We keep getting asked for a chest of drawers that looks right in an old cottage bedroom: Georgian country style, dark, two short drawers over three long ones, every drawer lockable with the same key. I'd plan on 60 a year, in small batches. It needs to cost us no more than about £1,400 to make, fittings included. It stands against a plain wall and has to fit a space 1,250 mm wide, 600 deep and 1,050 high. Two people carry it up the stairs, so please keep it to 75 kg empty.

People will put 10 kg in a long drawer, 5 kg in a short one and up to 50 kg on top, anywhere, and the drawers must still run. The deepest drawer should take a 160 mm stack of jumpers, and the short ones need 80 mm inside. Every drawer should pull out 280 mm and stay there by itself. A full long drawer should need no more than 50 N all the way, and closed fronts should sit flush with the case. When one sticks somebody will yank it, so allow 200 N on one handle.

These bedrooms are dry and heated in winter and damp in summer. Nothing may split or jam because of that. And it must not come down on a child: take the 27 kg that the tip-over standards use, hanging on the front of an open drawer, with all the others open too, full or empty, on a hard floor or on carpet.

**Design reasoning**

**What loads it, and what moves it**

Three things shape this chest: a child on an open drawer, 50 kg on the top, and the seasons. I take oak as moving 1.5% across its grain between a dry winter and a damp summer. Built midway, that is 0.75% each way.

The style asks for solid wood where it shows, so I use stained oak there. Pine does for the bottom behind its front edge, the back, the back rails and the drawer backs, and 6 mm plywood for dustboards and drawer bottoms. That serves the £1,400 and the weight.

The case is 1,070 wide and 510 deep under a top that overhangs 20 at the front and sides. I could go out to 1,250 overall, but the clear span would grow from 1,030 to 1,170 mm, and sag grows with its cube, by 1.47 times. I could also go deeper, which helps against tipping, but 45 mm more adds about 4 kg to a chest that is already heavy.

The openings are 212, 188, 164 and 140 mm from the bottom up, with 22 mm rails between them. The deepest drawer has 186 mm from its bottom to the top of its back, and the short ones 92 mm.

**A top that must not pinch the drawers**

Each front has 3 mm above it, and the upper long one 4 mm. An 18 mm top alone, even if its whole 530 mm depth shares the load, sags 500 × 1,030³ / (48 × 11,000 × 258,000) = 4.0 mm under 50 kg at mid-span. So I glue and screw it to two oak rails, 100 × 22. Top and front rail then make a strip 40 mm deep, which alone sags 1.9 mm. An upright between the short drawers passes part of the load to the rail below.

The front top rail could show above the short drawers. I set it 21 mm back instead, behind their 20 mm fronts. The fronts can then be 137 mm high rather than 115, which gives the handle and keyhole room. The short drawers' sides are only 115 high, to pass beneath the rail.

**Wood across wood**

Top, sides and bottom all move together from front to back. The runners lie across that movement. Each is glued at the front rail only, and its rear tenon slides dry with a 4 mm gap. The 364 mm between the rails changes by 2.7 mm each way, so the gap never closes. A runner glued at both ends would hold the side rigid and split it.

The base frame has the same trouble. Its front screws are fixed, and the side ones pass through slots that allow 4 mm each way. The rearmost screw is 385 mm behind the front ones and moves 2.9 mm. The six backboards are 183 mm wide and lap with 2 mm to swell into; they need 1.4.

The front rails hold the sides with stopped sliding dovetails. A plain tenon would rely on glue to stop a side bowing outward; the dovetail's 14° flank hooks it. The slot is wider behind, so that the rail slides in loosely and grips only over the last 40 mm.

The feet are scrolled brackets, but stacked glue blocks carry the weight. A single block with upright grain would keep its height while the bracket beside it shrank 126 × 0.75% = 0.9 mm, and the glue would tear. Four blocks with level grain, crossed in turn, shrink with the brackets.

**Drawers on wood**

Metal slides would run more easily, but they take about 13 mm on each side and show as soon as a drawer opens. I stay with waxed wooden runners, with 0.75 mm each side. A loaded lower drawer weighs about 18 kg, or 177 N. On bare wood, at a friction of 0.25, it would start at 44 N.

Its weight lies about 215 mm behind its face. Past that it tips, and the rear of its sides bears on the runners above. The pull, at a handle 104 mm up, tips it further, as if the weight lay 0.25 × 104 = 26 mm further out. At 280 mm the upward force is 177 × (65 + 26) / 184 = 88 N, and the pull is 0.25 × (177 + 2 × 88) = 88 N. That misses the 50 N. So the upper and lower edges of the drawers' sides carry 1 mm strips of slick polyethylene, let in flush. I take their friction as 0.15, which gives 0.15 × 177 = 27 N at the start. At 280 mm the upward force is then 177 × (65 + 16) / 184 = 78 N, and the pull 0.15 × (177 + 2 × 78) = 50 N. The friction is still to be measured, and may be no more than that 0.15.

Sides are 10 mm oak, dovetailed to a 20 mm front and a 16 mm pine back. A solid bottom would move about 7 mm over its depth in a year; plywood stays put. Two small oak stops under each drawer, on the rail or the bottom's front edge, meet the back of its front when it is flush.

Outward, oak catches stop each drawer at 280 mm, two on a long drawer and one on a short. A catch is a button on the inside of the drawer's back, and meets the end of an oak bar glued under the rail above. Turned aside by hand, as the model shows it, it lets the drawer in and out. Its screw is tightened until it turns stiffly, so that it stays up. The bar hangs 10 mm below the rail, so the back is notched to pass under it. Catch and bar overlap by 5 mm or more, and by 3.8 mm in a dry winter. A yank of 200 N, all on the tip of one catch, pulls its screw with 200 × 13 / 19 = 137 N.

**Brasses**

Each handle is a bail whose pivots are trapped in two posts at the standard 76 mm centres. With 200 N on the bail, each 4 mm pivot takes 100 N, 4.1 mm from where it leaves the bail's ball: 410 / 6.3 = 65 MPa, which cast brass bears, as it yields at about 80 MPa. At 480 handles a year press tools would not pay, so plates, bails and escutcheons are investment cast, with sections and partings to suit. The posts are turned from rod. M4 screws from inside pull them tight.

Locks are bought, keyed alike, 32 mm from edge to pin. The bolt rises 8 mm, crosses the 3 mm gap and enters 5 mm into the rail or top above. On the upper long drawer it enters 4 mm, or 2.8 mm in a dry winter, when the front has shrunk by 1.2 mm.

**Making it**

Boards for top and sides are edge-glued and flattened first, then sawn and routed as single panels. Rails and runners come from planed strip and share one 6.5 mm groove, so one cutter height serves tenons and plywood. Inside corners are left round, and shoulders hide them where they would show.

The bottom is dovetailed between the sides and the front rails slide in from behind. Then come the upright, the top rails with the kickers between them, and the top. Runners and dustboards follow, closed in by the back rails, then stops, catch bars and backboards. The base is glued up separately and screwed on from below. Strips, locks, handles and catches go on after the finish. The drawers go in last, with their catches turned aside, and each catch is turned up once it is past its bar.

**Keeping it upright**

With no catch a drawer could be out 320 mm, its edge 302 mm ahead of the front feet. The child, 60 lb in the standards, is 267 N there. With all five drawers out, I estimate that it takes 359 N to tip the chest empty on a hard floor, 310 N empty on carpet, 281 N full on a hard floor, but only 224 N full on carpet. So two bought straps tie the top back rail to the wall, 919 mm up. The missing 43 N × 0.302 m is 13 N m, or 14 N at the straps, which are rated at 600 N each. Straps can be left off, and a catch can be left turned aside, so the chest has both. The catches stop each drawer at 280 mm. The full drawers, 667 N, then sit 40 mm further back, and on carpet it takes (224 × 0.302 + 667 × 0.040) / 0.262 = 360 N to tip.

**Against the brief**

- Size: met. 1,110 wide, 948 high, and 555 deep with the wall brackets, which stand 25 mm out behind the case.
- 75 kg: missed. I estimate 82 kg. The drawers lift out, about 28 kg of it, before the stairs. That leaves 54 kg to carry: will that do, or must 7 kg of wood go, which also steadies it?
- Drawer depths of 160 and 80 mm: met, at 186 and 92 mm, or 178 and 84 mm at the notches in the backs.
- 280 mm travel: met. 184 mm of the sides is still inside, and the catches stop the drawer there.
- 50 N: not proved. By the sum above the strips bring 88 N at 280 mm down to 50 N, with nothing to spare. If their friction measures over 0.15 it is missed, and slicker strips are needed.
- Flush fronts: met as drawn, with 20 mm fronts against stops 20 mm behind the case's face; each batch to be tried.
- 200 N on a handle: the pivots hold by the sum above; the rest, with the catches, to be tested on a sample.
- 50 kg on top: met by estimate. With creep I estimate 2.2 mm of sag from a weight left for good at the front middle. In a damp summer the upper long drawer also swells 160 × 0.75% = 1.2 mm, and the two together would exceed a 3 mm gap. So that drawer is 1 mm lower: its 4 mm gap clears 2.2 + 1.2 = 3.4 mm, if a sample left loaded sags no more than I estimate.
- Seasons: runners, base and back have room to move, as worked above; the drawer gap is the weak place. The tallest front swells 209 × 0.75% = 1.6 mm and has 3 mm; the upper long one depends on the loaded sample.
- Child: with the drawers stopped at 280 mm, all four cases hold unaided by estimate, to be tested. With the catches turned aside and the drawers out 320 mm, three do. Full on carpet, or with drawers further out, it then needs the straps fitted.
- £1,400: not costed. Pine, plywood, bought locks and castings without press tools serve it, but timber, fittings and hours must be priced before release.

The pine under the lowest drawer will wear sooner than oak, for the strips are on the drawer, and the glued stops may one day need regluing.

Four trials hold up its release: the tip-over cases and the 200 N yank for the child, whom the catches protect, and the strips' friction and the loaded top because the drawers must run.

design.py (build123d, millimetres) builds the pieces and their assembly, and ends with product, the parts list, where each made piece names the folder of its shop programs. Part 1 of 2:

FILE: design.py
"""Oak chest of drawers, two short over three long, with brass bail handles and bracket feet.

Boards are modelled as they lie on the bench: grain along x, thickness from z = 0 upward. hand = -1 gives the mirrored piece.
The top and the sides are edge-glued panels: their boards are glued up and flattened first, and every joint and moulding is cut afterwards.
"""
from math import radians, tan

from build123d import *


# Case
WIDTH, DEPTH, SIDE_T = 1070, 510, 20
SEAM_Y, ARRIS = 268, 1
TOP_T, OVERHANG, NOSE_R, COVE_R = 18, 20, 5, 10
RAIL_T, FOOT_H = 22, 126
OPENINGS = {"Lower": 212, "Middle": 188, "Upper": 164, "Short": 140}
LEDGE_T, BOTTOM_T, BOTTOM_EDGE_W, BOTTOM_BOARDS = 14, 20, 80, 3
RAIL_W, BACK_RAIL_W = 80, 50
TOP_RAIL_W, TOP_RAIL_Y, KICKER_W = 100, 21, 50  # the top front rail lies behind the short drawers' fronts
TOP_SCREWS = [(x, 72) for x in (-450, -150, 150, 450)]  # from a top rail's outer edge
RUNNER_W, CENTRE_RUNNER_W, RUNNER_GAP, GUIDE_W, GUIDE_H = 40, 70, 4, 21, 16
BACK_T, BACK_REBATE, BACKBOARDS, BACK_GAP, LAP, LAP_GAP, BACK_SCREW_PITCH = 16, 10, 6, 1, 12, 2, 75  # stout boards, which prop the top and weigh against the open drawers
STRAP_L, STRAP_W, STRAP_T, BUCKLE, WALL_BRACKET = 500, 25, 3, (40, 32, 10), (45, 25, 2)
STOP_L, STOP_W, STOP_T, STOP_OFFSET = 50, 25, 6, 150
PLY_T, GROOVE_W, PANEL_PLAY = 6, 6.5, 0.5  # the grooves take EN 315 plywood at its thickest

# Joints
FIT, ROUTER_R, POCKET_R = 0.2, 6, 3
SET_BACK, RAIL_GROOVE, RUNNER_GROOVE = 14, 15, 8
SLIDE_H, SLIDE_DEPTH, SLIDE_ANGLE, FRONT_ROOT, BACK_ROOT = 8, 8.5, 14, 12, 18  # the rails' sliding dovetails
TAIL_L, TAIL_W, TAIL_ANGLE, TAIL_REBATE, SOCKET_R = 12, 24, 8, 4, 5  # half-blind dovetails
RELIEF_R, RELIEF_X, RELIEF_Y = 2.5, 1.55, 1.8  # the round cutter's reliefs at the roots of the tails
EDGE_TAILS, BOARD_TAILS = (21, 59), (23, 69, 115)
DOWEL_D, DOWEL_L, DOWEL_PLAY, DOWEL_Y = 8, 30, 0.1, (37, 57)  # in the ends of the upright
BISCUIT_R, BISCUIT_DEPTH, BISCUIT_T, BISCUIT_L, BISCUIT_PLAY = 50, 10, 4, 53, 0.5  # No. 10 biscuit

# Base
PLINTH, BEADS, BEAD_RISE, BEAD_R, BELOW_SILL = 18, 3, 7.5, 5, 2  # the lowest drawer clears the top bead
BRACKET_T, FOOT_W, WING = 20, 110, 240
SCROLL = [(FOOT_W, 0, 0), (FOOT_W, 96, 20), (140, 101, 15), (158, 111, 40), (225, 102, 25), (WING, FOOT_H, 0)]  # x, height, radius
BRACE_T, BRACE_FOOT, BRACE_TOP, BRACE_REBATE = 18, 60, 100, 10
FRAME_W, REAR_RAIL_W, TONGUE_T, TONGUE_H, MITRE_BISCUIT, CASE_PLAY = 70, 70, 8, 7, 46, 0.5
BASE_SCREW_IN, BASE_SLOT, FRONT_SCREWS = 40, 8, (-400, 0, 400)
BLOCK, BLOCKS = 40, 4  # a stack in each foot
SPLINE_T, SPLINE_DEPTH, SPLINE_IN = 4, 9, 7  # in the front feet's mitres

# Drawers
FRONT_T, TOP_GAP, SAG_GAP, SIDE_GAP = 20, 3, 1, 0.75  # the sag gap is added above the upper long drawer, whose rail bends under the top's load
DRAWER_L, DRAWER_SIDE_T, DRAWER_BACK_T, BACK_DROP = 480, 10, 16, 6
GROOVE_Y, GROOVE_DEPTH, GROOVE_STOP, FIRST_TAIL, LAST_TAIL, TAIL_PITCH = 10, 5, 3, 34, 24, 42
BOTTOM_SCREW_PITCH, GUIDE_SCREW_PITCH = 300, 240
TRAVEL, CATCH_W, CATCH_T, CATCH_R, CATCH_REACH, CATCH_PIVOT = 280, 20, 8, 8, 32, 33  # the pivot is measured down from the sides' top
BAR_L, BAR_W, BAR_T, NOTCH_W, NOTCH_H, STRIP_T = 140, 40, 10, 60, 8, 1

# Brasses: handle posts at the standard 3 inch centres
CENTRES, SHORT_HANDLE_Y, KEY_DROP = 76, 59, 32
PLATE_T, PLATE_L, WAIST, MEDALLION_R, END_R, EAR_R, EAR_X, EAR_Y = 2, 110, 25, 18, 9, 7, 44, 9.5
RIM_W, RIM_H, RING_R, RING_BEAD, BOSS_R = 2.4, 1.2, 11.5, 1.8, 4.5
COLLAR_D, COLLAR_H, NECK_Z, NECK_D, HEAD_D, PIVOT_Z = 10, 1.5, 4, 5.5, 8, 12.5
SPIGOT_D, SPIGOT_L, THREAD_D, THREAD_L, TAP_DRILL, TAP_HOLE_L = 7, 9, 4, 8, 3.3, 10.5
PIVOT_D, EYE_D, PLATE_HOLE = 4, 4.5, 7.8
BAIL_W, BAIL_DROP, BAIL_D, BAIL_BEND, KNUCKLE_D, GRIP_D, GRIP_L, PIVOT_L = 90, 23, 6, 6, 7, 8.5, 60, 10.5
KEYHOLE_D, KEYHOLE_W, KEYHOLE_L, SHIELD_T, SHIELD_DROP, SHIELD_R, LOBE_H = 6, 3, 12, 1.6, 4, 10.5, 1.4
LOBES = [(0, 16.5, 4.5), (3.5, 12.5, 4), (10, 5, 4.5), (9.5, -5, 4), (3.5, -13.5, 4.5), (0, -17.5, 3.5)]  # x, y, radius; mirrored
SIDE_LOBE_X, SIDE_LOBE_R = 16, 4.5
LOCK_W, LOCK_H, LOCK_PLATE_T, LOCK_CASE_W, LOCK_CASE_H, LOCK_CASE_T = 64, 56, 1.5, 34, 48, 9  # 2 1/2 inch cut drawer lock, 1 1/4 inch to the pin
BOLT_W, BOLT_T, BOLT_H, THROW, BOLT_Y, MORTISE_L = 18, 4, 16, 8, 14, 28
LOCK_SCREWS = [(x, y) for x in (-26, 26) for y in (-18, 16)]  # from the key pin

# Wood screws: diameter, length, clearance hole, pilot
LONG_SCREW, BOTTOM_SCREW, LOCK_SCREW = (3.5, 30, 4, 2.4), (3, 20, 3.5, 2), (3, 16, 3.5, 2)
CASE_SCREW, STRAP_SCREW, SMALL_SCREW = (4, 35, 4.5, 2.7), (4.5, 50, 5, 3.2), (1.6, 8, 1.8, 1.1)
POST_SCREW_L, POST_SCREW_HOLE, WASHER_T = 20, 4.5, 0.8

# Sizes that follow
INNER_W, INNER_D, CASE_Z = WIDTH - 2 * SIDE_T, DEPTH - BACK_T, FOOT_H + LEDGE_T
SILLS = {kind: CASE_Z + BOTTOM_T + sum(list(OPENINGS.values())[:k]) + k * RAIL_T for k, kind in enumerate(OPENINGS)}
RAIL_Z = [z - RAIL_T for z in list(SILLS.values())[1:]]
TOP_Z = SILLS["Short"] + OPENINGS["Short"]
SIDE_H, TOP_L, RAIL_L = TOP_Z - CASE_Z, WIDTH + 2 * OVERHANG, INNER_W + 2 * SLIDE_H
SHORT_W = (INNER_W - RAIL_T) / 2
HANDLE_X = (SHORT_W + RAIL_T) / 2
SLIDE_SLOPE, TAIL_ROOT = tan(radians(SLIDE_ANGLE)), TAIL_W - 2 * TAIL_L * tan(radians(TAIL_ANGLE))
BOARD_W = (INNER_D - BOTTOM_EDGE_W) / BOTTOM_BOARDS
BOARD_Y = [BOTTOM_EDGE_W + k * BOARD_W for k in range(BOTTOM_BOARDS)]
CASE_TAILS = [*EDGE_TAILS, *(y + t for y in BOARD_Y for t in BOARD_TAILS)]
TOP_TAILS = sorted(y for t in EDGE_TAILS for y in (TOP_RAIL_Y + t, INNER_D - t))
TOP_PILOTS = [(x, v) for x, y in TOP_SCREWS for v in (TOP_RAIL_Y + y, INNER_D - y)]
DOWEL_HOLE, DOWEL_DEPTH = DOWEL_D + DOWEL_PLAY, DOWEL_L / 2 + 0.5
RUNNER_L, KICKER_L = INNER_D - BACK_RAIL_W - RAIL_W - RUNNER_GAP, INNER_D - TOP_RAIL_Y - 2 * TOP_RAIL_W - RUNNER_GAP
DUST_D = RUNNER_L + 2 * RAIL_GROOVE  # the runners' end gap is left behind it too, for the sides to shrink into
DUST_X = RAIL_L / 2 - RUNNER_W + RUNNER_GROOVE - PANEL_PLAY
DUST_L = {"Wide": 2 * DUST_X, "Narrow": DUST_X - (CENTRE_RUNNER_W / 2 - RUNNER_GROOVE + PANEL_PLAY)}
BACK_PITCH = (INNER_W + 2 * BACK_REBATE - LAP) / BACKBOARDS
BACKBOARD_L, BACKBOARD_W = SIDE_H - BACK_GAP, BACK_PITCH + LAP - LAP_GAP
STRAP_AT = (SIDE_H - RAIL_T / 2, 0)
BACK_SCREWS = [*((x, u * BACK_SCREW_PITCH / 2) for x in (BOTTOM_T / 2, STRAP_AT[0]) for u in (-1, 1)), *((z - CASE_Z + RAIL_T / 2, 0) for z in RAIL_Z)]
BACK_X = [(k - (BACKBOARDS - 1) / 2) * BACK_PITCH for k in range(BACKBOARDS)]
BACK_PAIRS_X, STRAP_X = [x + u * BACK_SCREW_PITCH / 2 for x in BACK_X for u in (-1, 1)], (BACK_X[0], BACK_X[-1])
BASE_W, BASE_D, MOULDING_H, BLOCK_H = WIDTH + 2 * PLINTH, DEPTH + PLINTH, LEDGE_T + BOTTOM_T - BELOW_SILL, FOOT_H / BLOCKS
BASE_SCREW_X = WIDTH / 2 - BASE_SCREW_IN
FRONT_W = {kind: (SHORT_W if kind == "Short" else INNER_W) - 2 * SIDE_GAP for kind in OPENINGS}
FRONT_H = {kind: h - TOP_GAP - SAG_GAP * (kind == "Upper") for kind, h in OPENINGS.items()}
BOX_H = {kind: h - RAIL_T * (kind == "Short") for kind, h in FRONT_H.items()}  # the short drawers' sides pass under the top rails
HANDLES = {kind: [(0, SHORT_HANDLE_Y)] if kind == "Short" else [(x, h / 2) for x in (-HANDLE_X, HANDLE_X)] for kind, h in FRONT_H.items()}
DRAWER_SIDE_L, BACK_Y = DRAWER_L - FRONT_T - DRAWER_BACK_T, GROOVE_Y + GROOVE_W
DRAWER_BOTTOM_D = DRAWER_L - FRONT_T + GROOVE_DEPTH - PANEL_PLAY
DRAWER_BOTTOM_W = {kind: w - 2 * (DRAWER_SIDE_T - GROOVE_DEPTH + PANEL_PLAY) for kind, w in FRONT_W.items()}
BOTTOM_SCREWS = {kind: [k * BOTTOM_SCREW_PITCH for k in ((-0.5, 0.5) if kind == "Short" else (-1, 0, 1))] for kind in OPENINGS}
GUIDE_SCREWS = (-GUIDE_SCREW_PITCH / 2, GUIDE_SCREW_PITCH / 2)
DRAWERS = [("Short", -HANDLE_X), ("Short", HANDLE_X), ("Upper", 0), ("Middle", 0), ("Lower", 0)]
CUT, ON_FLOOR = Mode.SUBTRACT, (Align.CENTER, Align.CENTER, Align.MIN)


def drawer_tails(kind):
    span = BOX_H[kind] - FIRST_TAIL - LAST_TAIL
    spaces = round(span / TAIL_PITCH)
    return [FIRST_TAIL + k * span / spaces for k in range(spaces + 1)]


# Features that several pieces share
def block(xs, ys, zs, r=0):
    """A board, groove or pocket between two limits along each axis; r rounds its upright corners."""
    with BuildPart() as p:
        with BuildSketch(Plane.XY.offset(min(zs))), Locations((sum(xs) / 2, sum(ys) / 2)):
            outline = Rectangle(abs(xs[1] - xs[0]), abs(ys[1] - ys[0]))
            if r:
                fillet(outline.vertices(), r)
        extrude(amount=abs(zs[1] - zs[0]))
    return p.part


def about(middle, size):
    return middle - size / 2, middle + size / 2


def handed(part, hand):
    return part if hand > 0 else part.mirror(Plane.YZ)


def tailed_board(length, width, thick, centres):
    """A board with dovetails beyond both shoulders; their inner face is rebated, so that the shoulder covers the sockets' round ends."""
    x = length / 2
    with BuildPart() as p:
        with BuildSketch():
            with Locations([(x, y) for y in centres]):
                Polygon((0, -TAIL_ROOT / 2), (TAIL_L, -TAIL_W / 2), (TAIL_L, TAIL_W / 2), (0, TAIL_ROOT / 2), align=None)
            mirror(about=Plane.YZ)
        extrude(amount=thick - TAIL_REBATE)
        add(block((-x, x), (0, width), (0, thick)))
        with Locations([(u * (x + RELIEF_X), y + v * (TAIL_ROOT / 2 + RELIEF_Y), thick) for y in centres for u in (-1, 1) for v in (-1, 1)]):
            Hole(RELIEF_R, thick)
    return p.part


def socket(mate_t):
    """A half-blind dovetail socket below z = 0, at a board's end, for the tail of a board mate_t thick.
    The cutter runs on along each flank to clear the tail's corners; the tail is cramped home on the flat land between."""
    reach = mate_t - TAIL_REBATE
    with BuildPart() as p:
        with BuildSketch(Plane.XY.offset(-TAIL_L)), GridLocations(0, TAIL_W + FIT - 2 * SOCKET_R, 1, 2):
            SlotCenterToCenter(2 * reach, 2 * SOCKET_R)
        extrude(amount=TAIL_L, taper=TAIL_ANGLE)
        add(block((-reach, reach), about(0, TAIL_W - 2 * SOCKET_R), (-TAIL_L, 0)))
    return p.part


def dovetailed_rail(width, root):
    """A rail with a barefaced sliding dovetail at each end, flush with its underside."""
    x = INNER_W / 2
    with BuildPart() as p:
        with BuildSketch(Plane.XZ):
            Polygon((0, 0), (x + SLIDE_H, 0), (x + SLIDE_H, root + SLIDE_H * SLIDE_SLOPE), (x, root), (x, RAIL_T), (0, RAIL_T), align=None)
            mirror(about=Plane.YZ)
        extrude(amount=-width)
    return p.part


def flank_offset(root):
    """From a sliding dovetail's straight wall to the middle of the cutter that undercuts the other."""
    return root + SLIDE_DEPTH * SLIDE_SLOPE + FIT / 2 - ROUTER_R


def rail_slot():
    """Below z = 0, open behind. It is wide for the back rail and the runner, so that the front rail passes loosely and grips only at the stopped end."""
    with BuildPart() as p:
        for x, y, taper in ((ROUTER_R - FIT / 2, SET_BACK, 0), (flank_offset(FRONT_ROOT), SET_BACK, SLIDE_ANGLE), (flank_offset(BACK_ROOT), RAIL_W - RAIL_GROOVE, SLIDE_ANGLE)):
            with BuildSketch(Plane.XY.offset(-SLIDE_DEPTH)), Locations((x, y + DEPTH / 2)):
                SlotCenterToCenter(DEPTH, 2 * ROUTER_R, rotation=90)
            extrude(amount=SLIDE_DEPTH, taper=taper)
    return p.part


def panel_groove(length, edge, depth):
    """Along x, in the edge at y = edge of a rail or runner."""
    return block(about(0, length), about(edge, 2 * depth), about(RAIL_T / 2, GROOVE_W))


def biscuit(play=0, thick=BISCUIT_T):
    """The lens that the slotting cutter leaves in two boards that meet along x."""
    rise = BISCUIT_R - BISCUIT_DEPTH + play
    with BuildPart() as p:
        with BuildSketch():
            with Locations((0, rise)):
                Circle(BISCUIT_R)
            with Locations((0, -rise)):
                Circle(BISCUIT_R, mode=Mode.INTERSECT)
        extrude(amount=thick / 2, both=True)
    return p.part


def mortise():
    """The recess above z = 0 that a lock's bolt enters."""
    with BuildPart() as p:
        with BuildSketch(), Locations((0, BOLT_Y)):
            SlotOverall(MORTISE_L, 2 * POCKET_R)
        extrude(amount=THROW)
    return p.part


def screw_hole(screw, depth):
    CounterSinkHole(screw[2] / 2, screw[0], depth, counter_sink_angle=90)


def pilot(screw, through):
    Hole(screw[3] / 2, screw[1] - through + 0.5)


def edge_pilots(xs, edge, thick, screw=CASE_SCREW, through=BACK_T):
    """In a board's near edge (0) or its far one."""
    with Locations([Location((x, edge, thick / 2), (-90 if edge else 90, 0, 0)) for x in xs]):
        pilot(screw, through)


def dowel_holes(places):
    with Locations(places):
        Hole(DOWEL_HOLE / 2, DOWEL_DEPTH)


# Case
def make_top():
    """A panel of three boards, glued and screwed onto the top rails; the edge is a rounded nose over a cove."""
    with BuildPart() as p:
        add(block(about(0, TOP_L), (-OVERHANG, DEPTH), (0, TOP_T)))
        fillet(p.edges().group_by(Axis.Z)[-1].sort_by(Axis.Y)[:3], NOSE_R)
        with Locations((0, -OVERHANG)):
            Cylinder(COVE_R, TOP_L, rotation=(0, 90, 0), mode=CUT)
        with GridLocations(TOP_L, 0, 2, 1):
            Cylinder(COVE_R, 3 * DEPTH, rotation=(90, 0, 0), mode=CUT)
        with GridLocations(2 * HANDLE_X, 0, 2, 1):
            add(mortise(), mode=CUT)
        with Locations([Location(at, (180, 0, 0)) for at in TOP_PILOTS]):
            pilot(CASE_SCREW, RAIL_T)
    return p.part


def make_side(hand):
    """The right side, inner face up: a panel of two boards, whose joint shows outside as a fine vee."""
    with BuildPart() as p:
        add(block((0, SIDE_H), (0, DEPTH), (0, SIDE_T)))
        chamfer(p.edges().filter_by(Axis.X).group_by(Axis.Z)[0], ARRIS)
        with BuildSketch(Plane.YZ), Locations((SEAM_Y, 0)):
            RegularPolygon(ARRIS, 4)
        extrude(amount=SIDE_H, mode=CUT)
        with Locations([(z - CASE_Z, 0, SIDE_T) for z in RAIL_Z]):
            add(rail_slot(), mode=CUT)
        add(block((0, SIDE_H), (INNER_D, DEPTH), (SIDE_T - BACK_REBATE, SIDE_T)), mode=CUT)
        for x, tails, mate_t in ((0, CASE_TAILS, BOTTOM_T), (SIDE_H, TOP_TAILS, RAIL_T)):
            with Locations([(x, y, SIDE_T) for y in tails]):
                add(socket(mate_t), mode=CUT)
    return handed(p.part, hand)


def top_rail():
    """Underside up: dovetailed into the sides, and grooved for the kickers."""
    with BuildPart() as p:
        add(tailed_board(INNER_W, TOP_RAIL_W, RAIL_T, EDGE_TAILS))
        add(panel_groove(INNER_W, TOP_RAIL_W, RAIL_GROOVE), mode=CUT)
        with Locations([(x, y, RAIL_T) for x, y in TOP_SCREWS]):
            screw_hole(CASE_SCREW, RAIL_T)
    return p.part


def make_top_front_rail():
    with BuildPart() as p:
        add(top_rail())
        dowel_holes([(0, y - TOP_RAIL_Y, RAIL_T) for y in DOWEL_Y])
    return p.part


def make_top_back_rail():
    with BuildPart() as p:
        add(top_rail())
        edge_pilots(BACK_PAIRS_X, 0, RAIL_T)
        edge_pilots(STRAP_X, 0, RAIL_T, STRAP_SCREW, BACK_T + STRAP_T)
    return p.part


def make_bottom_edge():
    with BuildPart() as p:
        add(tailed_board(INNER_W, BOTTOM_EDGE_W, BOTTOM_T, EDGE_TAILS))
        with Locations([(x, BASE_SCREW_IN) for x in FRONT_SCREWS]):
            pilot(LONG_SCREW, LEDGE_T)
    return p.part


def make_bottom_board():
    with BuildPart() as p:
        add(tailed_board(INNER_W, BOARD_W, BOTTOM_T, BOARD_TAILS))
        with Locations([(x, BOARD_W / 2) for x in (-BASE_SCREW_X, BASE_SCREW_X)]):
            pilot(LONG_SCREW, LEDGE_T)
    return p.part


def make_rear_bottom_board():
    with BuildPart() as p:
        add(make_bottom_board())
        edge_pilots(BACK_PAIRS_X, BOARD_W, BOTTOM_T)
    return p.part


def make_front_rail():
    with BuildPart() as p:
        add(dovetailed_rail(RAIL_W, FRONT_ROOT))
        with GridLocations(INNER_W + 2 * RAIL_T, 0, 2, 1):
            add(block(about(0, 2 * RAIL_T), about(0, 2 * (SET_BACK + ROUTER_R)), (0, RAIL_T), ROUTER_R), mode=CUT)
        add(panel_groove(RAIL_L, RAIL_W, RAIL_GROOVE), mode=CUT)
        add(mortise(), mode=CUT)
    return p.part


def make_upright_rail():
    """The front rail under the short drawers, bored for the upright's dowels."""
    with BuildPart() as p:
        add(make_front_rail())
        dowel_holes([(0, y, RAIL_T) for y in DOWEL_Y])
    return p.part


def make_back_rail():
    """Its upper front edge is eased, for the drawer rides onto it."""
    with BuildPart() as p:
        add(dovetailed_rail(BACK_RAIL_W, BACK_ROOT))
        chamfer(p.edges().group_by(Axis.Z)[-1].sort_by(Axis.Y)[0], ARRIS)
        add(panel_groove(RAIL_L, 0, RAIL_GROOVE), mode=CUT)
        edge_pilots(BACK_X, BACK_RAIL_W, RAIL_T)
    return p.part


def make_upright():
    """Notched for the top front rail, which it hides, and dowelled at both ends."""
    height = OPENINGS["Short"]
    with BuildPart() as p:
        add(block((0, height), (0, RAIL_W), (0, RAIL_T)))
        add(block(about(height, 2 * RAIL_T), (SET_BACK, 2 * RAIL_W), (0, RAIL_T), ROUTER_R), mode=CUT)
        dowel_holes([Location((x, y, RAIL_T / 2), (0, turn, 0)) for x, turn in ((0, -90), (height - RAIL_T, 90)) for y in DOWEL_Y])
    return p.part


def tenoned_strip(length, width, grooves=()):
    """Tenoned at both ends, and grooved for the dustboards along the edges named."""
    overall = length + 2 * RAIL_GROOVE
    with BuildPart() as p:
        add(block(about(0, length), about(0, width), (0, RAIL_T)))
        add(block(about(0, overall), about(0, width), about(RAIL_T / 2, GROOVE_W - FIT)))
        for edge in grooves:
            add(panel_groove(overall, edge * width / 2, RUNNER_GROOVE), mode=CUT)
    return p.part


def make_kicker():
    return tenoned_strip(KICKER_L, KICKER_W)

def make_runner():
    """A tongue along its outer edge lies dry in the side's slot."""
    with BuildPart() as p:
        add(tenoned_strip(RUNNER_L, RUNNER_W, (1,)))
        add(block(about(0, RUNNER_L), about(-RUNNER_W / 2, 2 * SLIDE_H), (BACK_ROOT, RAIL_T)), mode=CUT)
    return p.part


def make_centre_runner():
    with BuildPart() as p:
        add(tenoned_strip(RUNNER_L, CENTRE_RUNNER_W, (-1, 1)))
        with Locations([(x, 0, RAIL_T) for x in GUIDE_SCREWS]):
            pilot(LONG_SCREW, GUIDE_H)
    return p.part


def make_guide():
    with BuildPart() as p:
        Box(RUNNER_L, GUIDE_W, GUIDE_H, align=ON_FLOOR)
        with Locations([(x, 0, GUIDE_H) for x in GUIDE_SCREWS]):
            screw_hole(LONG_SCREW, GUIDE_H)
    return p.part


def make_dustboard(kind):
    return block(about(0, DUST_L[kind]), about(0, DUST_D), (0, PLY_T))


def make_stop():
    return block(about(0, STOP_L), (0, STOP_W), (0, STOP_T))


def make_backboard(edges):
    """Ship-lapped on both edges, each from the other face; an end board has one lap, and a hole for a wall strap's screw."""
    with BuildPart() as p:
        add(block((0, BACKBOARD_L), about(0, BACKBOARD_W), about(0, BACK_T)))
        for edge in edges:
            add(block((0, BACKBOARD_L), about(edge * BACKBOARD_W / 2, 2 * LAP), (0, edge * BACK_T)), mode=CUT)
        with Locations([(x, y, BACK_T / 2) for x, y in BACK_SCREWS]):
            screw_hole(CASE_SCREW, BACK_T)
        if len(edges) == 1:
            with Locations(STRAP_AT):
                Hole(STRAP_SCREW[2] / 2)
    return p.part

# Base
def base_moulding(length):
    """From x = 0, mitred there: three beads round a ledge that the case stands on, grooved below for the brackets."""
    step = PLINTH / BEADS
    with BuildPart() as p:
        with BuildSketch(Plane.YZ) as section:
            Rectangle(FRAME_W, LEDGE_T, align=Align.MIN)
            noses = [(k * step, MOULDING_H - (BEADS - 1 - k) * BEAD_RISE) for k in range(BEADS)]
            for y, z in noses:
                with Locations((y, 0)):
                    Rectangle(PLINTH - CASE_PLAY - y, z, align=Align.MIN)
            fillet([section.vertices().sort_by_distance(nose)[0] for nose in noses], BEAD_R)
            with Locations((BRACKET_T - TONGUE_T / 2, 0)):
                Rectangle(TONGUE_T + FIT, 2 * TONGUE_H, mode=CUT)
        extrude(amount=length)
        split(bisect_by=Plane((0, 0, 0), z_dir=(1, -1, 0)))
        add(Location((MITRE_BISCUIT, MITRE_BISCUIT, LEDGE_T / 2), 45) * biscuit(), mode=CUT)
    return p.part


def make_front_moulding():
    with BuildPart() as p:
        add(Pos(-BASE_W / 2, 0) * base_moulding(BASE_W / 2))
        mirror(about=Plane.YZ)
        with Locations([Location((x, PLINTH + BASE_SCREW_IN), (180, 0, 0)) for x in FRONT_SCREWS]):
            screw_hole(LONG_SCREW, LEDGE_T)
    return p.part


def make_side_moulding(hand):
    """Screwed through slots, so that the case can shrink toward the front."""
    d, _, clear, _ = LONG_SCREW
    with BuildPart() as p:
        add(base_moulding(BASE_D))
        add(Pos(BASE_D - REAR_RAIL_W / 2, FRAME_W, LEDGE_T / 2) * biscuit(), mode=CUT)
        for width, depth, taper in ((clear, LEDGE_T, 0), (2 * d, d - clear / 2, 45)):
            with BuildSketch(), Locations([(PLINTH + y + BOARD_W / 2, PLINTH + BASE_SCREW_IN) for y in BOARD_Y]):
                SlotCenterToCenter(BASE_SLOT, width)
            extrude(amount=depth, taper=taper, mode=CUT)
    return handed(p.part, hand)


def make_base_rail():
    length = BASE_W - 2 * FRAME_W
    with BuildPart() as p:
        add(block(about(0, length), about(0, REAR_RAIL_W), (0, LEDGE_T)))
        with Locations([Location((x, 0, LEDGE_T / 2), 90) for x in about(0, length)]):
            add(biscuit(), mode=CUT)
    return p.part


def make_bracket(hand, rear=False):
    """Outer face up, with a tongue along the top; mitred and slotted for a spline at a front corner, rebated for the brace at a rear one."""
    height = FOOT_H + TONGUE_H
    with BuildPart() as p:
        with BuildSketch():
            with BuildLine():
                FilletPolyline([c[:2] for c in SCROLL], radius=[c[2] for c in SCROLL[1:-1]])
                Polyline((WING, FOOT_H), (WING, height), (0, height), (0, 0), (FOOT_W, 0))
            make_face()
        extrude(amount=BRACKET_T, dir=(0, 0, 1))
        add(block((0, WING), (FOOT_H, height), (TONGUE_T, BRACKET_T)), mode=CUT)
        if rear:
            add(block((0, BRACE_T), (0, height), (0, BRACE_REBATE)), mode=CUT)
        else:
            split(bisect_by=Plane((0, 0, BRACKET_T), z_dir=(1, 0, 1)))
            with Locations(Location((BRACKET_T - SPLINE_IN, height / 2, SPLINE_IN), (0, 45, 0))):
                Box(SPLINE_T + FIT, height, 2 * SPLINE_DEPTH, mode=CUT)
    return handed(p.part, hand)


def make_brace():
    with BuildPart() as p:
        with BuildSketch():
            Polygon((0, 0), (BRACE_FOOT, 0), (BRACE_TOP, FOOT_H), (0, FOOT_H), align=None)
        extrude(amount=BRACE_T / 2, both=True)
    return p.part


def make_glue_block():
    """Stacked from the floor to the base frame with their grain level and crossed in turn, they carry the chest and move with the brackets."""
    return block(about(0, BLOCK), about(0, BLOCK), (0, BLOCK_H))


def make_spline():
    return block((0, FOOT_H), about(0, 2 * (SPLINE_DEPTH - PANEL_PLAY)), about(0, SPLINE_T))


# Drawers, each board inner face up
def make_drawer_front(kind):
    w, h = FRONT_W[kind], FRONT_H[kind]
    key_y, lock_z = h - KEY_DROP, FRONT_T - LOCK_PLATE_T
    posts = [(x + u, y) for x, y in HANDLES[kind] for u in about(0, CENTRES)]
    with BuildPart() as p:
        add(block(about(0, w), (0, h), (0, FRONT_T)))
        chamfer(p.edges().group_by(Axis.Z)[0], ARRIS)
        with Locations([(x, y, FRONT_T) for x in about(0, w) for y in drawer_tails(kind)]):
            add(socket(DRAWER_SIDE_T), mode=CUT)
        add(block(about(0, w - 2 * GROOVE_STOP), (GROOVE_Y, BACK_Y), (FRONT_T - GROOVE_DEPTH, FRONT_T), RELIEF_R), mode=CUT)
        for wide, high, floor in ((LOCK_W, LOCK_H, lock_z), (LOCK_CASE_W, LOCK_CASE_H, lock_z - LOCK_CASE_T - FIT)):
            add(block(about(0, wide + 2 * FIT), about(h, 2 * (high + FIT)), (floor, FRONT_T), POCKET_R), mode=CUT)
        with BuildSketch(), Locations((0, key_y - KEYHOLE_L / 2 + 1)):
            SlotCenterToCenter(KEYHOLE_L - 2, 2 * POCKET_R, rotation=90)
        extrude(amount=FRONT_T, mode=CUT)
        with Locations([(x, key_y + y, lock_z) for x, y in LOCK_SCREWS]):
            pilot(LOCK_SCREW, LOCK_PLATE_T)
        with Locations([Location(at, (180, 0, 0)) for at in posts]):
            CounterBoreHole(POST_SCREW_HOLE / 2, (SPIGOT_D + FIT) / 2, SPIGOT_L - 1, FRONT_T)
        with Locations([Location((x, key_y - SHIELD_DROP), (180, 0, 0)) for x in (-SIDE_LOBE_X, SIDE_LOBE_X)]):
            pilot(SMALL_SCREW, SHIELD_T)
    return p.part


def make_drawer_side(kind):
    with BuildPart() as p:
        add(tailed_board(DRAWER_SIDE_L, BOX_H[kind], DRAWER_SIDE_T, drawer_tails(kind)))
        add(block(about(0, DRAWER_L), (GROOVE_Y, BACK_Y), (DRAWER_SIDE_T - GROOVE_DEPTH, DRAWER_SIDE_T)), mode=CUT)
        for edge in (0, BOX_H[kind]):  # room for the slide strips
            add(block(about(0, DRAWER_L), about(edge, 2 * STRIP_T), (0, DRAWER_SIDE_T)), mode=CUT)
    return p.part


def make_drawer_back(kind):
    """It starts above the bottom, and ends below the sides to let the air out. Notches pass under the catch bars."""
    with BuildPart() as p:
        add(block(about(0, FRONT_W[kind]), (BACK_Y, BOX_H[kind] - BACK_DROP), (0, DRAWER_BACK_T)))
        with Locations([(x, y, DRAWER_BACK_T) for x in about(0, FRONT_W[kind]) for y in drawer_tails(kind)]):
            add(socket(DRAWER_SIDE_T), mode=CUT)
        with Locations([Location((x, BACK_Y, DRAWER_BACK_T / 2), (90, 0, 0)) for x in BOTTOM_SCREWS[kind]]):
            pilot(BOTTOM_SCREW, PLY_T)
        for x, _ in HANDLES[kind]:
            add(block(about(x, NOTCH_W), about(BOX_H[kind] - BACK_DROP, 2 * NOTCH_H), (0, DRAWER_BACK_T), ROUTER_R), mode=CUT)
        with Locations([(x, BOX_H[kind] - CATCH_PIVOT, DRAWER_BACK_T) for x, _ in HANDLES[kind]]):
            pilot(BOTTOM_SCREW, CATCH_T)
    return p.part


def make_drawer_bottom(kind):
    with BuildPart() as p:
        add(block(about(0, DRAWER_BOTTOM_W[kind]), (-DRAWER_BOTTOM_D, 0), (0, PLY_T)))
        with Locations([Location((x, -DRAWER_BACK_T / 2), (180, 0, 0)) for x in BOTTOM_SCREWS[kind]]):
            screw_hole(BOTTOM_SCREW, PLY_T)
    return p.part


def make_catch():
    """A button that turns on its screw, at the origin."""
    with BuildPart() as p:
        add(block((-CATCH_W / 2, CATCH_REACH), about(0, CATCH_W), (0, CATCH_T), CATCH_R))
        with Locations((0, 0, CATCH_T)):
            screw_hole(BOTTOM_SCREW, CATCH_T)
    return p.part


def make_catch_bar():
    """Glued under the rail above a drawer; its rear end stops the catch."""
    return block(about(0, BAR_L), about(0, BAR_W), (0, BAR_T))


# Brasses: for the backplate and the escutcheon, z = 0 is the drawer's face
def dome(r, height):
    with BuildPart() as p:
        with BuildSketch(Plane.XZ):
            with BuildLine():
                TangentArc((0, height), (r, 0), tangent=(1, 0))
                Polyline((r, 0), (0, 0), (0, height))
            make_face()
        revolve(axis=Axis.Z)
    return p.part


def make_backplate():
    with BuildPart() as p:
        with BuildSketch() as outline:
            Rectangle(2 * EAR_X, WAIST)
            Circle(MEDALLION_R)
            with GridLocations(2 * EAR_X, 2 * EAR_Y, 2, 2):
                Circle(EAR_R)
            with GridLocations(PLATE_L - 2 * END_R, 0, 2, 1):
                Circle(END_R)
            fillet(outline.vertices().filter_by(lambda v: abs(abs(v.Y) - WAIST / 2) < 0.01), END_R)
        extrude(amount=PLATE_T + RIM_H)
        with BuildSketch(Plane.XY.offset(PLATE_T)):
            add(outline.sketch)
            offset(amount=-RIM_W)
        extrude(amount=RIM_H, mode=CUT)
        with Locations((0, 0, PLATE_T)):
            Torus(RING_R, RING_BEAD)
            add(dome(BOSS_R, 2 * RIM_H))
        with GridLocations(CENTRES, 0, 2, 1):
            Hole(PLATE_HOLE / 2)
    return p.part


def make_post():
    """Its collar bears on the backplate at z = 0; a screw from inside the drawer draws it tight."""
    ball_z, neck_r = PIVOT_Z - PLATE_T, NECK_D / 2
    with BuildPart() as p:
        with BuildSketch(Plane.XZ):
            Polygon((0, -SPIGOT_L), (SPIGOT_D / 2 - 0.5, -SPIGOT_L), (SPIGOT_D / 2, 0.5 - SPIGOT_L), (SPIGOT_D / 2, 0), (COLLAR_D / 2, 0),
                    (COLLAR_D / 2, COLLAR_H), (neck_r, NECK_Z), (neck_r, ball_z), (0, ball_z), align=None)
        revolve(axis=Axis.Z)
        with Locations((0, 0, ball_z)):
            Sphere(HEAD_D / 2, rotation=(0, 0, 90))
            Cylinder(EYE_D / 2, COLLAR_D, rotation=(0, 90, 0), mode=CUT)
        with Locations((0, 0, -SPIGOT_L)):
            Cylinder(THREAD_D / 2, THREAD_L, align=ON_FLOOR, mode=CUT)
            Cylinder(TAP_DRILL / 2, TAP_HOLE_L, align=ON_FLOOR, mode=CUT)
    return p.part


def make_bail():
    """It hangs from two pivots that point inward along x."""
    x, y = BAIL_W / 2, -BAIL_DROP
    with BuildPart() as p:
        with BuildLine() as path:
            FilletPolyline((-x, 0), (-x, y), (x, y), (x, 0), radius=BAIL_BEND)
        with BuildSketch(Plane.XZ), Locations((-x, 0)):
            Circle(BAIL_D / 2)
        sweep(path=path.line)
        with BuildSketch():
            with BuildLine():
                ThreePointArc((-GRIP_L / 2, y + BAIL_D / 2 - 0.3), (0, y + GRIP_D / 2), (GRIP_L / 2, y + BAIL_D / 2 - 0.3))
                Polyline((GRIP_L / 2, y + BAIL_D / 2 - 0.3), (GRIP_L / 2, y), (-GRIP_L / 2, y), (-GRIP_L / 2, y + BAIL_D / 2 - 0.3))
            make_face()
        revolve(axis=Axis((0, y, 0), (1, 0, 0)))
        with GridLocations(BAIL_W, 0, 2, 1):
            Sphere(KNUCKLE_D / 2)
        with GridLocations(BAIL_W - PIVOT_L, 0, 2, 1):
            Cylinder(PIVOT_D / 2, PIVOT_L, rotation=(0, 90, 0))
    return p.part


def make_escutcheon():
    lobes = {(u * x, y, r) for x, y, r in LOBES for u in (-1, 1)}
    with BuildPart() as p:
        with BuildSketch():
            Circle(SHIELD_R)
            with GridLocations(2 * SIDE_LOBE_X, 0, 2, 1):
                Circle(SIDE_LOBE_R)
            for x, y, r in lobes:
                with Locations((x, y)):
                    Circle(r)
        extrude(amount=SHIELD_T)
        for x, y, r in lobes:
            add(Pos(x, y, SHIELD_T) * dome(r - 0.4, LOBE_H * r / SIDE_LOBE_R))
        with BuildSketch(), Locations((0, SHIELD_DROP)):
            Circle(KEYHOLE_D / 2)
            with Locations((0, -KEYHOLE_L / 2)):
                SlotOverall(KEYHOLE_L, KEYHOLE_W, rotation=90)
        extrude(amount=2 * SHIELD_T, mode=CUT)
        with GridLocations(2 * SIDE_LOBE_X, 0, 2, 1):
            Hole(SMALL_SCREW[2] / 2)
    return p.part


# Bought parts
def make_slide_strip():
    return block(about(0, DRAWER_SIDE_L), about(0, DRAWER_SIDE_T), (0, STRIP_T))


def make_lock():
    """The origin is on the key pin, at the back of the lock's plate."""
    face = LOCK_PLATE_T + LOCK_CASE_T
    with BuildPart() as p:
        add(block(about(0, LOCK_W), (KEY_DROP - LOCK_H, KEY_DROP), (0, LOCK_PLATE_T), POCKET_R))
        add(block(about(0, LOCK_CASE_W), (KEY_DROP - LOCK_CASE_H, KEY_DROP), (LOCK_PLATE_T, face), POCKET_R))
        add(block(about(0, BOLT_W + FIT), (KEY_DROP - BOLT_H, KEY_DROP), about(FRONT_T - BOLT_Y, BOLT_T + FIT)), mode=CUT)
        add(block(about(0, KEYHOLE_D), (-KEYHOLE_L, KEYHOLE_D / 2), (LOCK_PLATE_T, face), 2), mode=CUT)
        Cylinder(1.25, face + 4, align=ON_FLOOR)
        with Locations([Location(at, (180, 0, 0)) for at in LOCK_SCREWS]):
            screw_hole(LOCK_SCREW, LOCK_PLATE_T)
    return p.part


def make_lock_bolt():
    return block(about(0, BOLT_W), (KEY_DROP - BOLT_H, KEY_DROP), about(FRONT_T - BOLT_Y, BOLT_T))


def make_biscuit():
    with BuildPart() as p:
        add(biscuit(BISCUIT_PLAY, BISCUIT_T - FIT / 2))
        Box(BISCUIT_L, BISCUIT_L, BISCUIT_T, mode=Mode.INTERSECT)
    return p.part


def make_dowel():
    with BuildPart() as p:
        Cylinder(DOWEL_D / 2, DOWEL_L)
        chamfer(p.edges().filter_by(GeomType.CIRCLE), ARRIS)
    return p.part


def make_wall_strap():
    """Webbing, doubled round a countersunk eyelet and a cam buckle. Its tail goes through the wall bracket and back through the buckle,
    and is drawn tight from above once the chest is pushed home."""
    length, width, thick = BUCKLE
    with BuildPart() as p:
        add(block((-STRAP_L, 0), about(0, STRAP_W), (0, STRAP_T / 2)))
        add(block((-STRAP_W, STRAP_W / 2), about(0, STRAP_W), (0, STRAP_T)))
        add(block((-STRAP_W - length, -STRAP_W), about(0, width), (0, thick), POCKET_R))
        with Locations((0, 0, STRAP_T)):
            screw_hole(STRAP_SCREW, STRAP_T)
    return p.part


def make_wall_bracket():
    """An angle, lying on the leg that the owner screws to the wall before the chest is put there; the other leg is slotted for the strap."""
    width, leg, thick = WALL_BRACKET
    with BuildPart() as p:
        add(block(about(0, width), (0, leg), (0, thick)))
        add(block(about(0, width), (0, thick), (0, leg)))
        add(block(about(0, STRAP_W + 2), (0, thick), about(0.6 * leg, STRAP_T)), mode=CUT)
        with Locations([(x, 0.6 * leg) for x in about(0, STRAP_W)]):
            Hole(STRAP_SCREW[2] / 2)
    return p.part


def make_key():
    """A pipe key, lying on z = 0."""
    with BuildPart() as p, Locations((0, 0, 2.5)):
        Torus(9, 2.5)
        with Locations((28, 0)):
            Cylinder(2.4, 38, rotation=(0, 90, 0))
        with Locations((43, -5.5)):
            Box(6, 9, 2)
        with Locations((47, 0)):
            Cylinder(1.35, 28, rotation=(0, 90, 0), mode=CUT)
    return p.part


def make_wood_screw(screw):
    d, length = screw[:2]
    with BuildPart() as p:
        with BuildSketch(Plane.XZ):
            Polygon((0, 0), (0, -length), (0.1, -length), (d / 2, 1.2 * d - length), (d / 2, -d / 2), (d, 0), align=None)
        revolve(axis=Axis.Z)
    return p.part


def make_post_screw():
    with BuildPart() as p:
        Cylinder(4, 3.1, align=ON_FLOOR)
        fillet(p.edges().sort_by(Axis.Z)[-1], 1.7)
        with Locations((0, 0, -POST_SCREW_L)):
            Cylinder(THREAD_D / 2, POST_SCREW_L, align=ON_FLOOR)
    return p.part


def make_washer():
    with BuildPart() as p:
        Cylinder(4.5, WASHER_T, align=ON_FLOOR)
        Hole(2.15)
    return p.part


def make_escutcheon_screw():
    d, length = SMALL_SCREW[:2]
    with BuildPart() as p:
        add(dome(d, 0.75 * d))
        with Locations((0, 0, -length)):
            Cylinder(d / 2, length, align=ON_FLOOR)
        with Locations((0, 0, 0.4 * d)):
            Box(d / 4, 2 * d, d, align=ON_FLOOR, mode=CUT)
    return p.part


def at(origin, x=(1, 0, 0), z=(0, 0, 1)):
    """The place of a piece, by where its origin and its x and z axes lie."""
    return Location(Plane(origin, x, z))


if __name__ == "__main__":
    RIGHT, LEFT, BACK, FRONT, UP, DOWN = (1, 0, 0), (-1, 0, 0), (0, 1, 0), (0, -1, 0), (0, 0, 1), (0, 0, -1)
    HANDS = (-1, 1)
    right_side, left_side = at((WIDTH / 2, 0, CASE_Z), UP, LEFT), at((-WIDTH / 2, 0, CASE_Z), DOWN, RIGHT)
    runner_y, kicker_y = RAIL_W + RUNNER_L / 2, TOP_RAIL_Y + TOP_RAIL_W + KICKER_L / 2

    dust_z = [z + (RAIL_T - GROOVE_W) / 2 for z in RAIL_Z]
    backboards = [at((x, DEPTH - BACK_T / 2, CASE_Z), UP, BACK) for x in BACK_X]
    straps = [board * Pos(*STRAP_AT, BACK_T / 2) for board in (backboards[0], backboards[-1])]
    foot_x, foot_y = BASE_W / 2 - BRACKET_T, BRACKET_T - PLINTH
    stops = [(x + u * (STOP_OFFSET if kind == "Short" else HANDLE_X + STOP_OFFSET), FRONT_T, SILLS[kind]) for kind, x in DRAWERS for u in HANDS]
    base_screws = [*((x, BASE_SCREW_IN) for x in FRONT_SCREWS), *((u * BASE_SCREW_X, y + BOARD_W / 2) for u in HANDS for y in BOARD_Y)]
    biscuits = [
        *(Location((u * (BASE_W / 2 - MITRE_BISCUIT), MITRE_BISCUIT - PLINTH, FOOT_H + LEDGE_T / 2), -45 * u) for u in HANDS),
        *(Location((u * (BASE_W / 2 - FRAME_W), DEPTH - REAR_RAIL_W / 2, FOOT_H + LEDGE_T / 2), 90) for u in HANDS)]
    blocks = [Location((u * (foot_x - BLOCK / 2), y, FOOT_H - (k + 1) * BLOCK_H), 90 * k)
              for u in HANDS for y in (foot_y + BLOCK / 2, DEPTH - BRACE_T - BLOCK / 2) for k in range(BLOCKS)]
    keyholes = [at((x, 0, SILLS[kind] + FRONT_H[kind] - KEY_DROP), RIGHT, FRONT) for kind, x in DRAWERS]
    handles = [(n, at((x + u, 0, SILLS[kind] + v), RIGHT, FRONT)) for n, (kind, x) in enumerate(DRAWERS) for u, v in HANDLES[kind]]
    posts = [place * Pos(u, 0) for _, place in handles for u in about(0, CENTRES)]
    bottom_screws = [(n, (x + u, DRAWER_L - DRAWER_BACK_T / 2, SILLS[kind] + BACK_Y - PLY_T)) for n, (kind, x) in enumerate(DRAWERS) for u in BOTTOM_SCREWS[kind]]
    # The catches are shown turned aside, as the drawers go in
    catches = [at((x + u, DRAWER_L - DRAWER_BACK_T, SILLS[kind] + BOX_H[kind] - CATCH_PIVOT), RIGHT, FRONT) for kind, x in DRAWERS for u, _ in HANDLES[kind]]
    bar_y = DRAWER_L - DRAWER_BACK_T - CATCH_T - TRAVEL - BAR_L / 2
    bars = [at((x + u, bar_y, SILLS[kind] + OPENINGS[kind] - RAIL_T * (kind == "Short") - BAR_T), BACK) for kind, x in DRAWERS for u, _ in HANDLES[kind]]
    strips = [at((x + u * (FRONT_W[kind] - DRAWER_SIDE_T) / 2, FRONT_T + DRAWER_SIDE_L / 2, SILLS[kind] + z), BACK)
              for kind, x in DRAWERS for z in (0, BOX_H[kind] - STRIP_T) for u in HANDS]
    inside = Location((0, 0, -FRONT_T), (180, 0, 0))

    def copies(piece, places):
        return [place * piece for place in places]

    def fronts(kind):
        return copies(make_drawer_front(kind), [at((x, 0, SILLS[kind]), LEFT, BACK) for k, x in DRAWERS if k == kind])

    def sides(kind):
        return copies(make_drawer_side(kind), [at((x + u * FRONT_W[kind] / 2, FRONT_T + DRAWER_SIDE_L / 2, SILLS[kind]), (0, -u, 0), (-u, 0, 0)) for k, x in DRAWERS if k == kind for u in HANDS])

    def backs(kind):
        return copies(make_drawer_back(kind), [at((x, DRAWER_L, SILLS[kind]), RIGHT, FRONT) for k, x in DRAWERS if k == kind])

    bottoms = [Pos(x, DRAWER_L, SILLS[kind] + BACK_Y - PLY_T) for kind, x in DRAWERS]
    assembly = Compound(children=[
        Pos(0, 0, TOP_Z) * make_top(),  # Top-1
        left_side * make_side(-1),  # Left side-1
        right_side * make_side(1),  # Right side-1
        at((0, TOP_RAIL_Y, TOP_Z), LEFT, DOWN) * make_top_front_rail(),  # Top front rail-1
        at((0, INNER_D, TOP_Z), RIGHT, DOWN) * make_top_back_rail(),  # Top back rail-1
        *copies(make_kicker(), [at((u * (INNER_W / 2 - PANEL_PLAY - KICKER_W / 2), kicker_y, TOP_Z - RAIL_T), BACK) for u in (-1, 0, 1)]),  # Kicker
        Pos(0, 0, CASE_Z) * make_bottom_edge(),  # Bottom front edge-1

        *copies(make_bottom_board(), [Pos(0, y, CASE_Z) for y in BOARD_Y[:-1]]),  # Bottom board
        Pos(0, BOARD_Y[-1], CASE_Z) * make_rear_bottom_board(),  # Rear bottom board-1
        *copies(make_front_rail(), [Pos(0, 0, z) for z in RAIL_Z[:2]]),  # Front rail
        Pos(0, 0, RAIL_Z[2]) * make_upright_rail(),  # Upper front rail-1
        *copies(make_back_rail(), [Pos(0, INNER_D - BACK_RAIL_W, z) for z in RAIL_Z]),  # Back rail
        at((RAIL_T / 2, 0, SILLS["Short"]), UP, LEFT) * make_upright(),  # Upright-1
        *copies(make_runner(), [at((u * (RAIL_L - RUNNER_W) / 2, runner_y, z), (0, u, 0)) for z in RAIL_Z for u in HANDS]),  # Side runner
        at((0, runner_y, RAIL_Z[2]), BACK) * make_centre_runner(),  # Centre runner-1
        at((0, runner_y, SILLS["Short"]), BACK) * make_guide(),  # Centre guide-1
        *copies(make_dustboard("Wide"), [Pos(0, runner_y, z) for z in dust_z[:2]]),  # Wide dustboard
        *copies(make_dustboard("Narrow"), [Pos(u * (DUST_X - DUST_L["Narrow"] / 2), runner_y, dust_z[2]) for u in HANDS]),  # Narrow dustboard
        *copies(make_stop(), map(Pos, stops)),  # Drawer stop
        backboards[0] * make_backboard((1,)),  # Left backboard-1
        *copies(make_backboard((-1, 1)), backboards[1:-1]),  # Backboard
        backboards[-1] * make_backboard((-1,)),  # Right backboard-1
        Pos(0, -PLINTH, FOOT_H) * make_front_moulding(),  # Front moulding-1
        at((-BASE_W / 2, -PLINTH, FOOT_H), FRONT) * make_side_moulding(-1),  # Left moulding-1
        at((BASE_W / 2, -PLINTH, FOOT_H), BACK) * make_side_moulding(1),  # Right moulding-1
        Pos(0, DEPTH - REAR_RAIL_W / 2, FOOT_H) * make_base_rail(),  # Base rail-1
        *copies(make_bracket(1), [at((-BASE_W / 2, foot_y, 0), RIGHT, FRONT), at((foot_x, -PLINTH, 0), BACK, RIGHT)]),  # Left-hand bracket
        *copies(make_bracket(-1), [at((-foot_x, -PLINTH, 0), FRONT, LEFT), at((BASE_W / 2, foot_y, 0), RIGHT, FRONT)]),  # Right-hand bracket
        at((-foot_x, DEPTH, 0), FRONT, LEFT) * make_bracket(1, rear=True),  # Left rear bracket-1
        at((foot_x, DEPTH, 0), BACK, RIGHT) * make_bracket(-1, rear=True),  # Right rear bracket-1
        *copies(make_brace(), [at((u * (foot_x + BRACE_REBATE), DEPTH - BRACE_T / 2, 0), (-u, 0, 0), (0, u, 0)) for u in HANDS]),  # Rear brace
        *copies(make_glue_block(), blocks),  # Glue block
        *copies(make_spline(), [at((u * (foot_x + SPLINE_IN), foot_y - SPLINE_IN, 0), UP, (u, -1, 0)) for u in HANDS]),  # Foot spline
        *fronts("Short"),  # Short drawer front
        *fronts("Upper"),  # Upper drawer front
        *fronts("Middle"),  # Middle drawer front
        *fronts("Lower"),  # Lower drawer front
        *sides("Short"),  # Short drawer side
        *sides("Upper"),  # Upper drawer side
        *sides("Middle"),  # Middle drawer side
        *sides("Lower"),  # Lower drawer side
        *backs("Short"),  # Short drawer back
        *backs("Upper"),  # Upper drawer back
        *backs("Middle"),  # Middle drawer back
        *backs("Lower"),  # Lower drawer back
        *copies(make_drawer_bottom("Short"), bottoms[:2]),  # Short drawer bottom
        *copies(make_drawer_bottom("Lower"), bottoms[2:]),  # Long drawer bottom
        *copies(make_slide_strip(), strips),  # Slide strip
        *copies(make_catch(), catches),  # Catch
        *copies(make_wood_screw(BOTTOM_SCREW), [place * Pos(0, 0, CATCH_T) for place in catches]),  # Catch screw
        *copies(make_catch_bar(), bars),  # Catch bar
        *copies(make_backplate(), [place for _, place in handles]),  # Backplate
        *copies(make_bail(), [place * Pos(0, 0, PIVOT_Z) for _, place in handles]),  # Bail
        *copies(make_post(), [place * Pos(0, 0, PLATE_T) for place in posts]),  # Post
        *copies(make_escutcheon(), [place * Pos(0, -SHIELD_DROP) for place in keyholes]),  # Escutcheon
        *copies(make_escutcheon_screw(), [place * Pos(u * SIDE_LOBE_X, -SHIELD_DROP, SHIELD_T) for place in keyholes for u in HANDS]),  # Escutcheon screw
        *copies(make_washer(), [place * inside for place in posts]),  # Washer
        *copies(make_post_screw(), [place * inside * Pos(0, 0, WASHER_T) for place in posts]),  # Post screw, thread lock
        *copies(make_lock(), [place * Pos(0, 0, -FRONT_T) for place in keyholes]),  # Lock
        *copies(make_lock_bolt(), [place * Pos(0, 0, -FRONT_T) for place in keyholes]),  # Lock bolt
        *copies(make_wood_screw(LOCK_SCREW), [place * Pos(x, y) * inside for place in keyholes for x, y in LOCK_SCREWS]),  # Lock screw
        Pos(-HANDLE_X, RAIL_W, SILLS["Short"] + BACK_Y) * make_key(),  # Key-1
        *copies(make_wood_screw(BOTTOM_SCREW), [at(place, RIGHT, DOWN) for _, place in bottom_screws]),  # Bottom screw
        *copies(make_wood_screw(LONG_SCREW), [at((x, y, FOOT_H), RIGHT, DOWN) for x, y in base_screws]),  # Base screw
        *copies(make_wood_screw(LONG_SCREW), [Pos(0, runner_y + y, SILLS["Short"] + GUIDE_H) for y in GUIDE_SCREWS]),  # Guide screw
        *copies(make_wood_screw(CASE_SCREW), [at((x, y, TOP_Z - RAIL_T), RIGHT, DOWN) for x, y in TOP_PILOTS]),  # Top screw
        *copies(make_wood_screw(CASE_SCREW), [board * Pos(*s, BACK_T / 2) for board in backboards for s in BACK_SCREWS]),  # Back screw
        *copies(make_wall_strap(), straps),  # Wall strap
        *copies(make_wood_screw(STRAP_SCREW), [place * Pos(0, 0, STRAP_T) for place in straps]),  # Strap screw
        *copies(make_wall_bracket(), [Pos(-HANDLE_X + u * RAIL_W, 2 * RAIL_W, SILLS["Short"] + BACK_Y) for u in HANDS]),  # Wall bracket
        *copies(make_dowel(), [Pos(0, y, z) for z in (SILLS["Short"], TOP_Z - RAIL_T) for y in DOWEL_Y]),  # Dowel
        *copies(make_biscuit(), biscuits),  # Biscuit
    ])

    def names(piece, *numbers):
        """Copies of a piece by number; a range counts from 0."""
        return [f"{piece}-{k}" for n in numbers for k in ([i + 1 for i in n] if isinstance(n, range) else [n])]

    def put(what, way=None, travel=40):
        return {"put": [what] if isinstance(what, str) else what, **({"from": way, "travel": travel} if way else {})}

    def glue(these, those):
        return [[a, b, "glue"] for a in these for b in those]

    bodies, joins, joints, ends = {"case": []}, [], [], []
    case_sides, top_rails, kickers = ["Left side-1", "Right side-1"], ["Top front rail-1", "Top back rail-1"], names("Kicker", range(3))
    floor = ["Bottom front edge-1", *names("Bottom board", range(BOTTOM_BOARDS - 1)), "Rear bottom board-1"]
    rails = [*names("Front rail", 1, 2), "Upper front rail-1"]
    dustboards = names("Wide dustboard", 1, 2) + names("Narrow dustboard", 1, 2)
    mouldings = ["Left moulding-1", "Right moulding-1"]

    # The case. A front rail is slid in dry from behind, onto glue at the stopped ends of its slots.
    # Runners, kickers and dustboards are glued at the front only, and slide in the back rails as the sides shrink and swell.
    order = [{"group": "top frame", "steps": [put(top_rails[0]), put(kickers, BACK), put(top_rails[1], BACK)]},
             put(case_sides[0]), *(put(board, DOWN) for board in floor), put(case_sides[1], UP), put(rails, BACK, DEPTH),
             *(put(what, UP) for what in (names("Dowel", 1, 2), "Upright-1", names("Dowel", 3, 4), "@top frame", "Top-1")),
             put(names("Top screw", range(len(TOP_PILOTS))), DOWN)]
    joins += [[a, b, "glue"] for a, b in zip(floor, floor[1:])] + glue(floor + rails + top_rails + names("Back rail", range(3)), case_sides)
    joins += glue(["Top-1"], top_rails) + glue(kickers, top_rails[:1]) + glue(["Centre runner-1"], [rails[2], "Centre guide-1"])
    joins += glue(names("Dowel", 1, 2), ["Upright-1", rails[2]]) + glue(names("Dowel", 3, 4), ["Upright-1", top_rails[0]])

    joins += [[runner, rails[k // 2], "glue"] for k, runner in enumerate(names("Side runner", range(6)))]
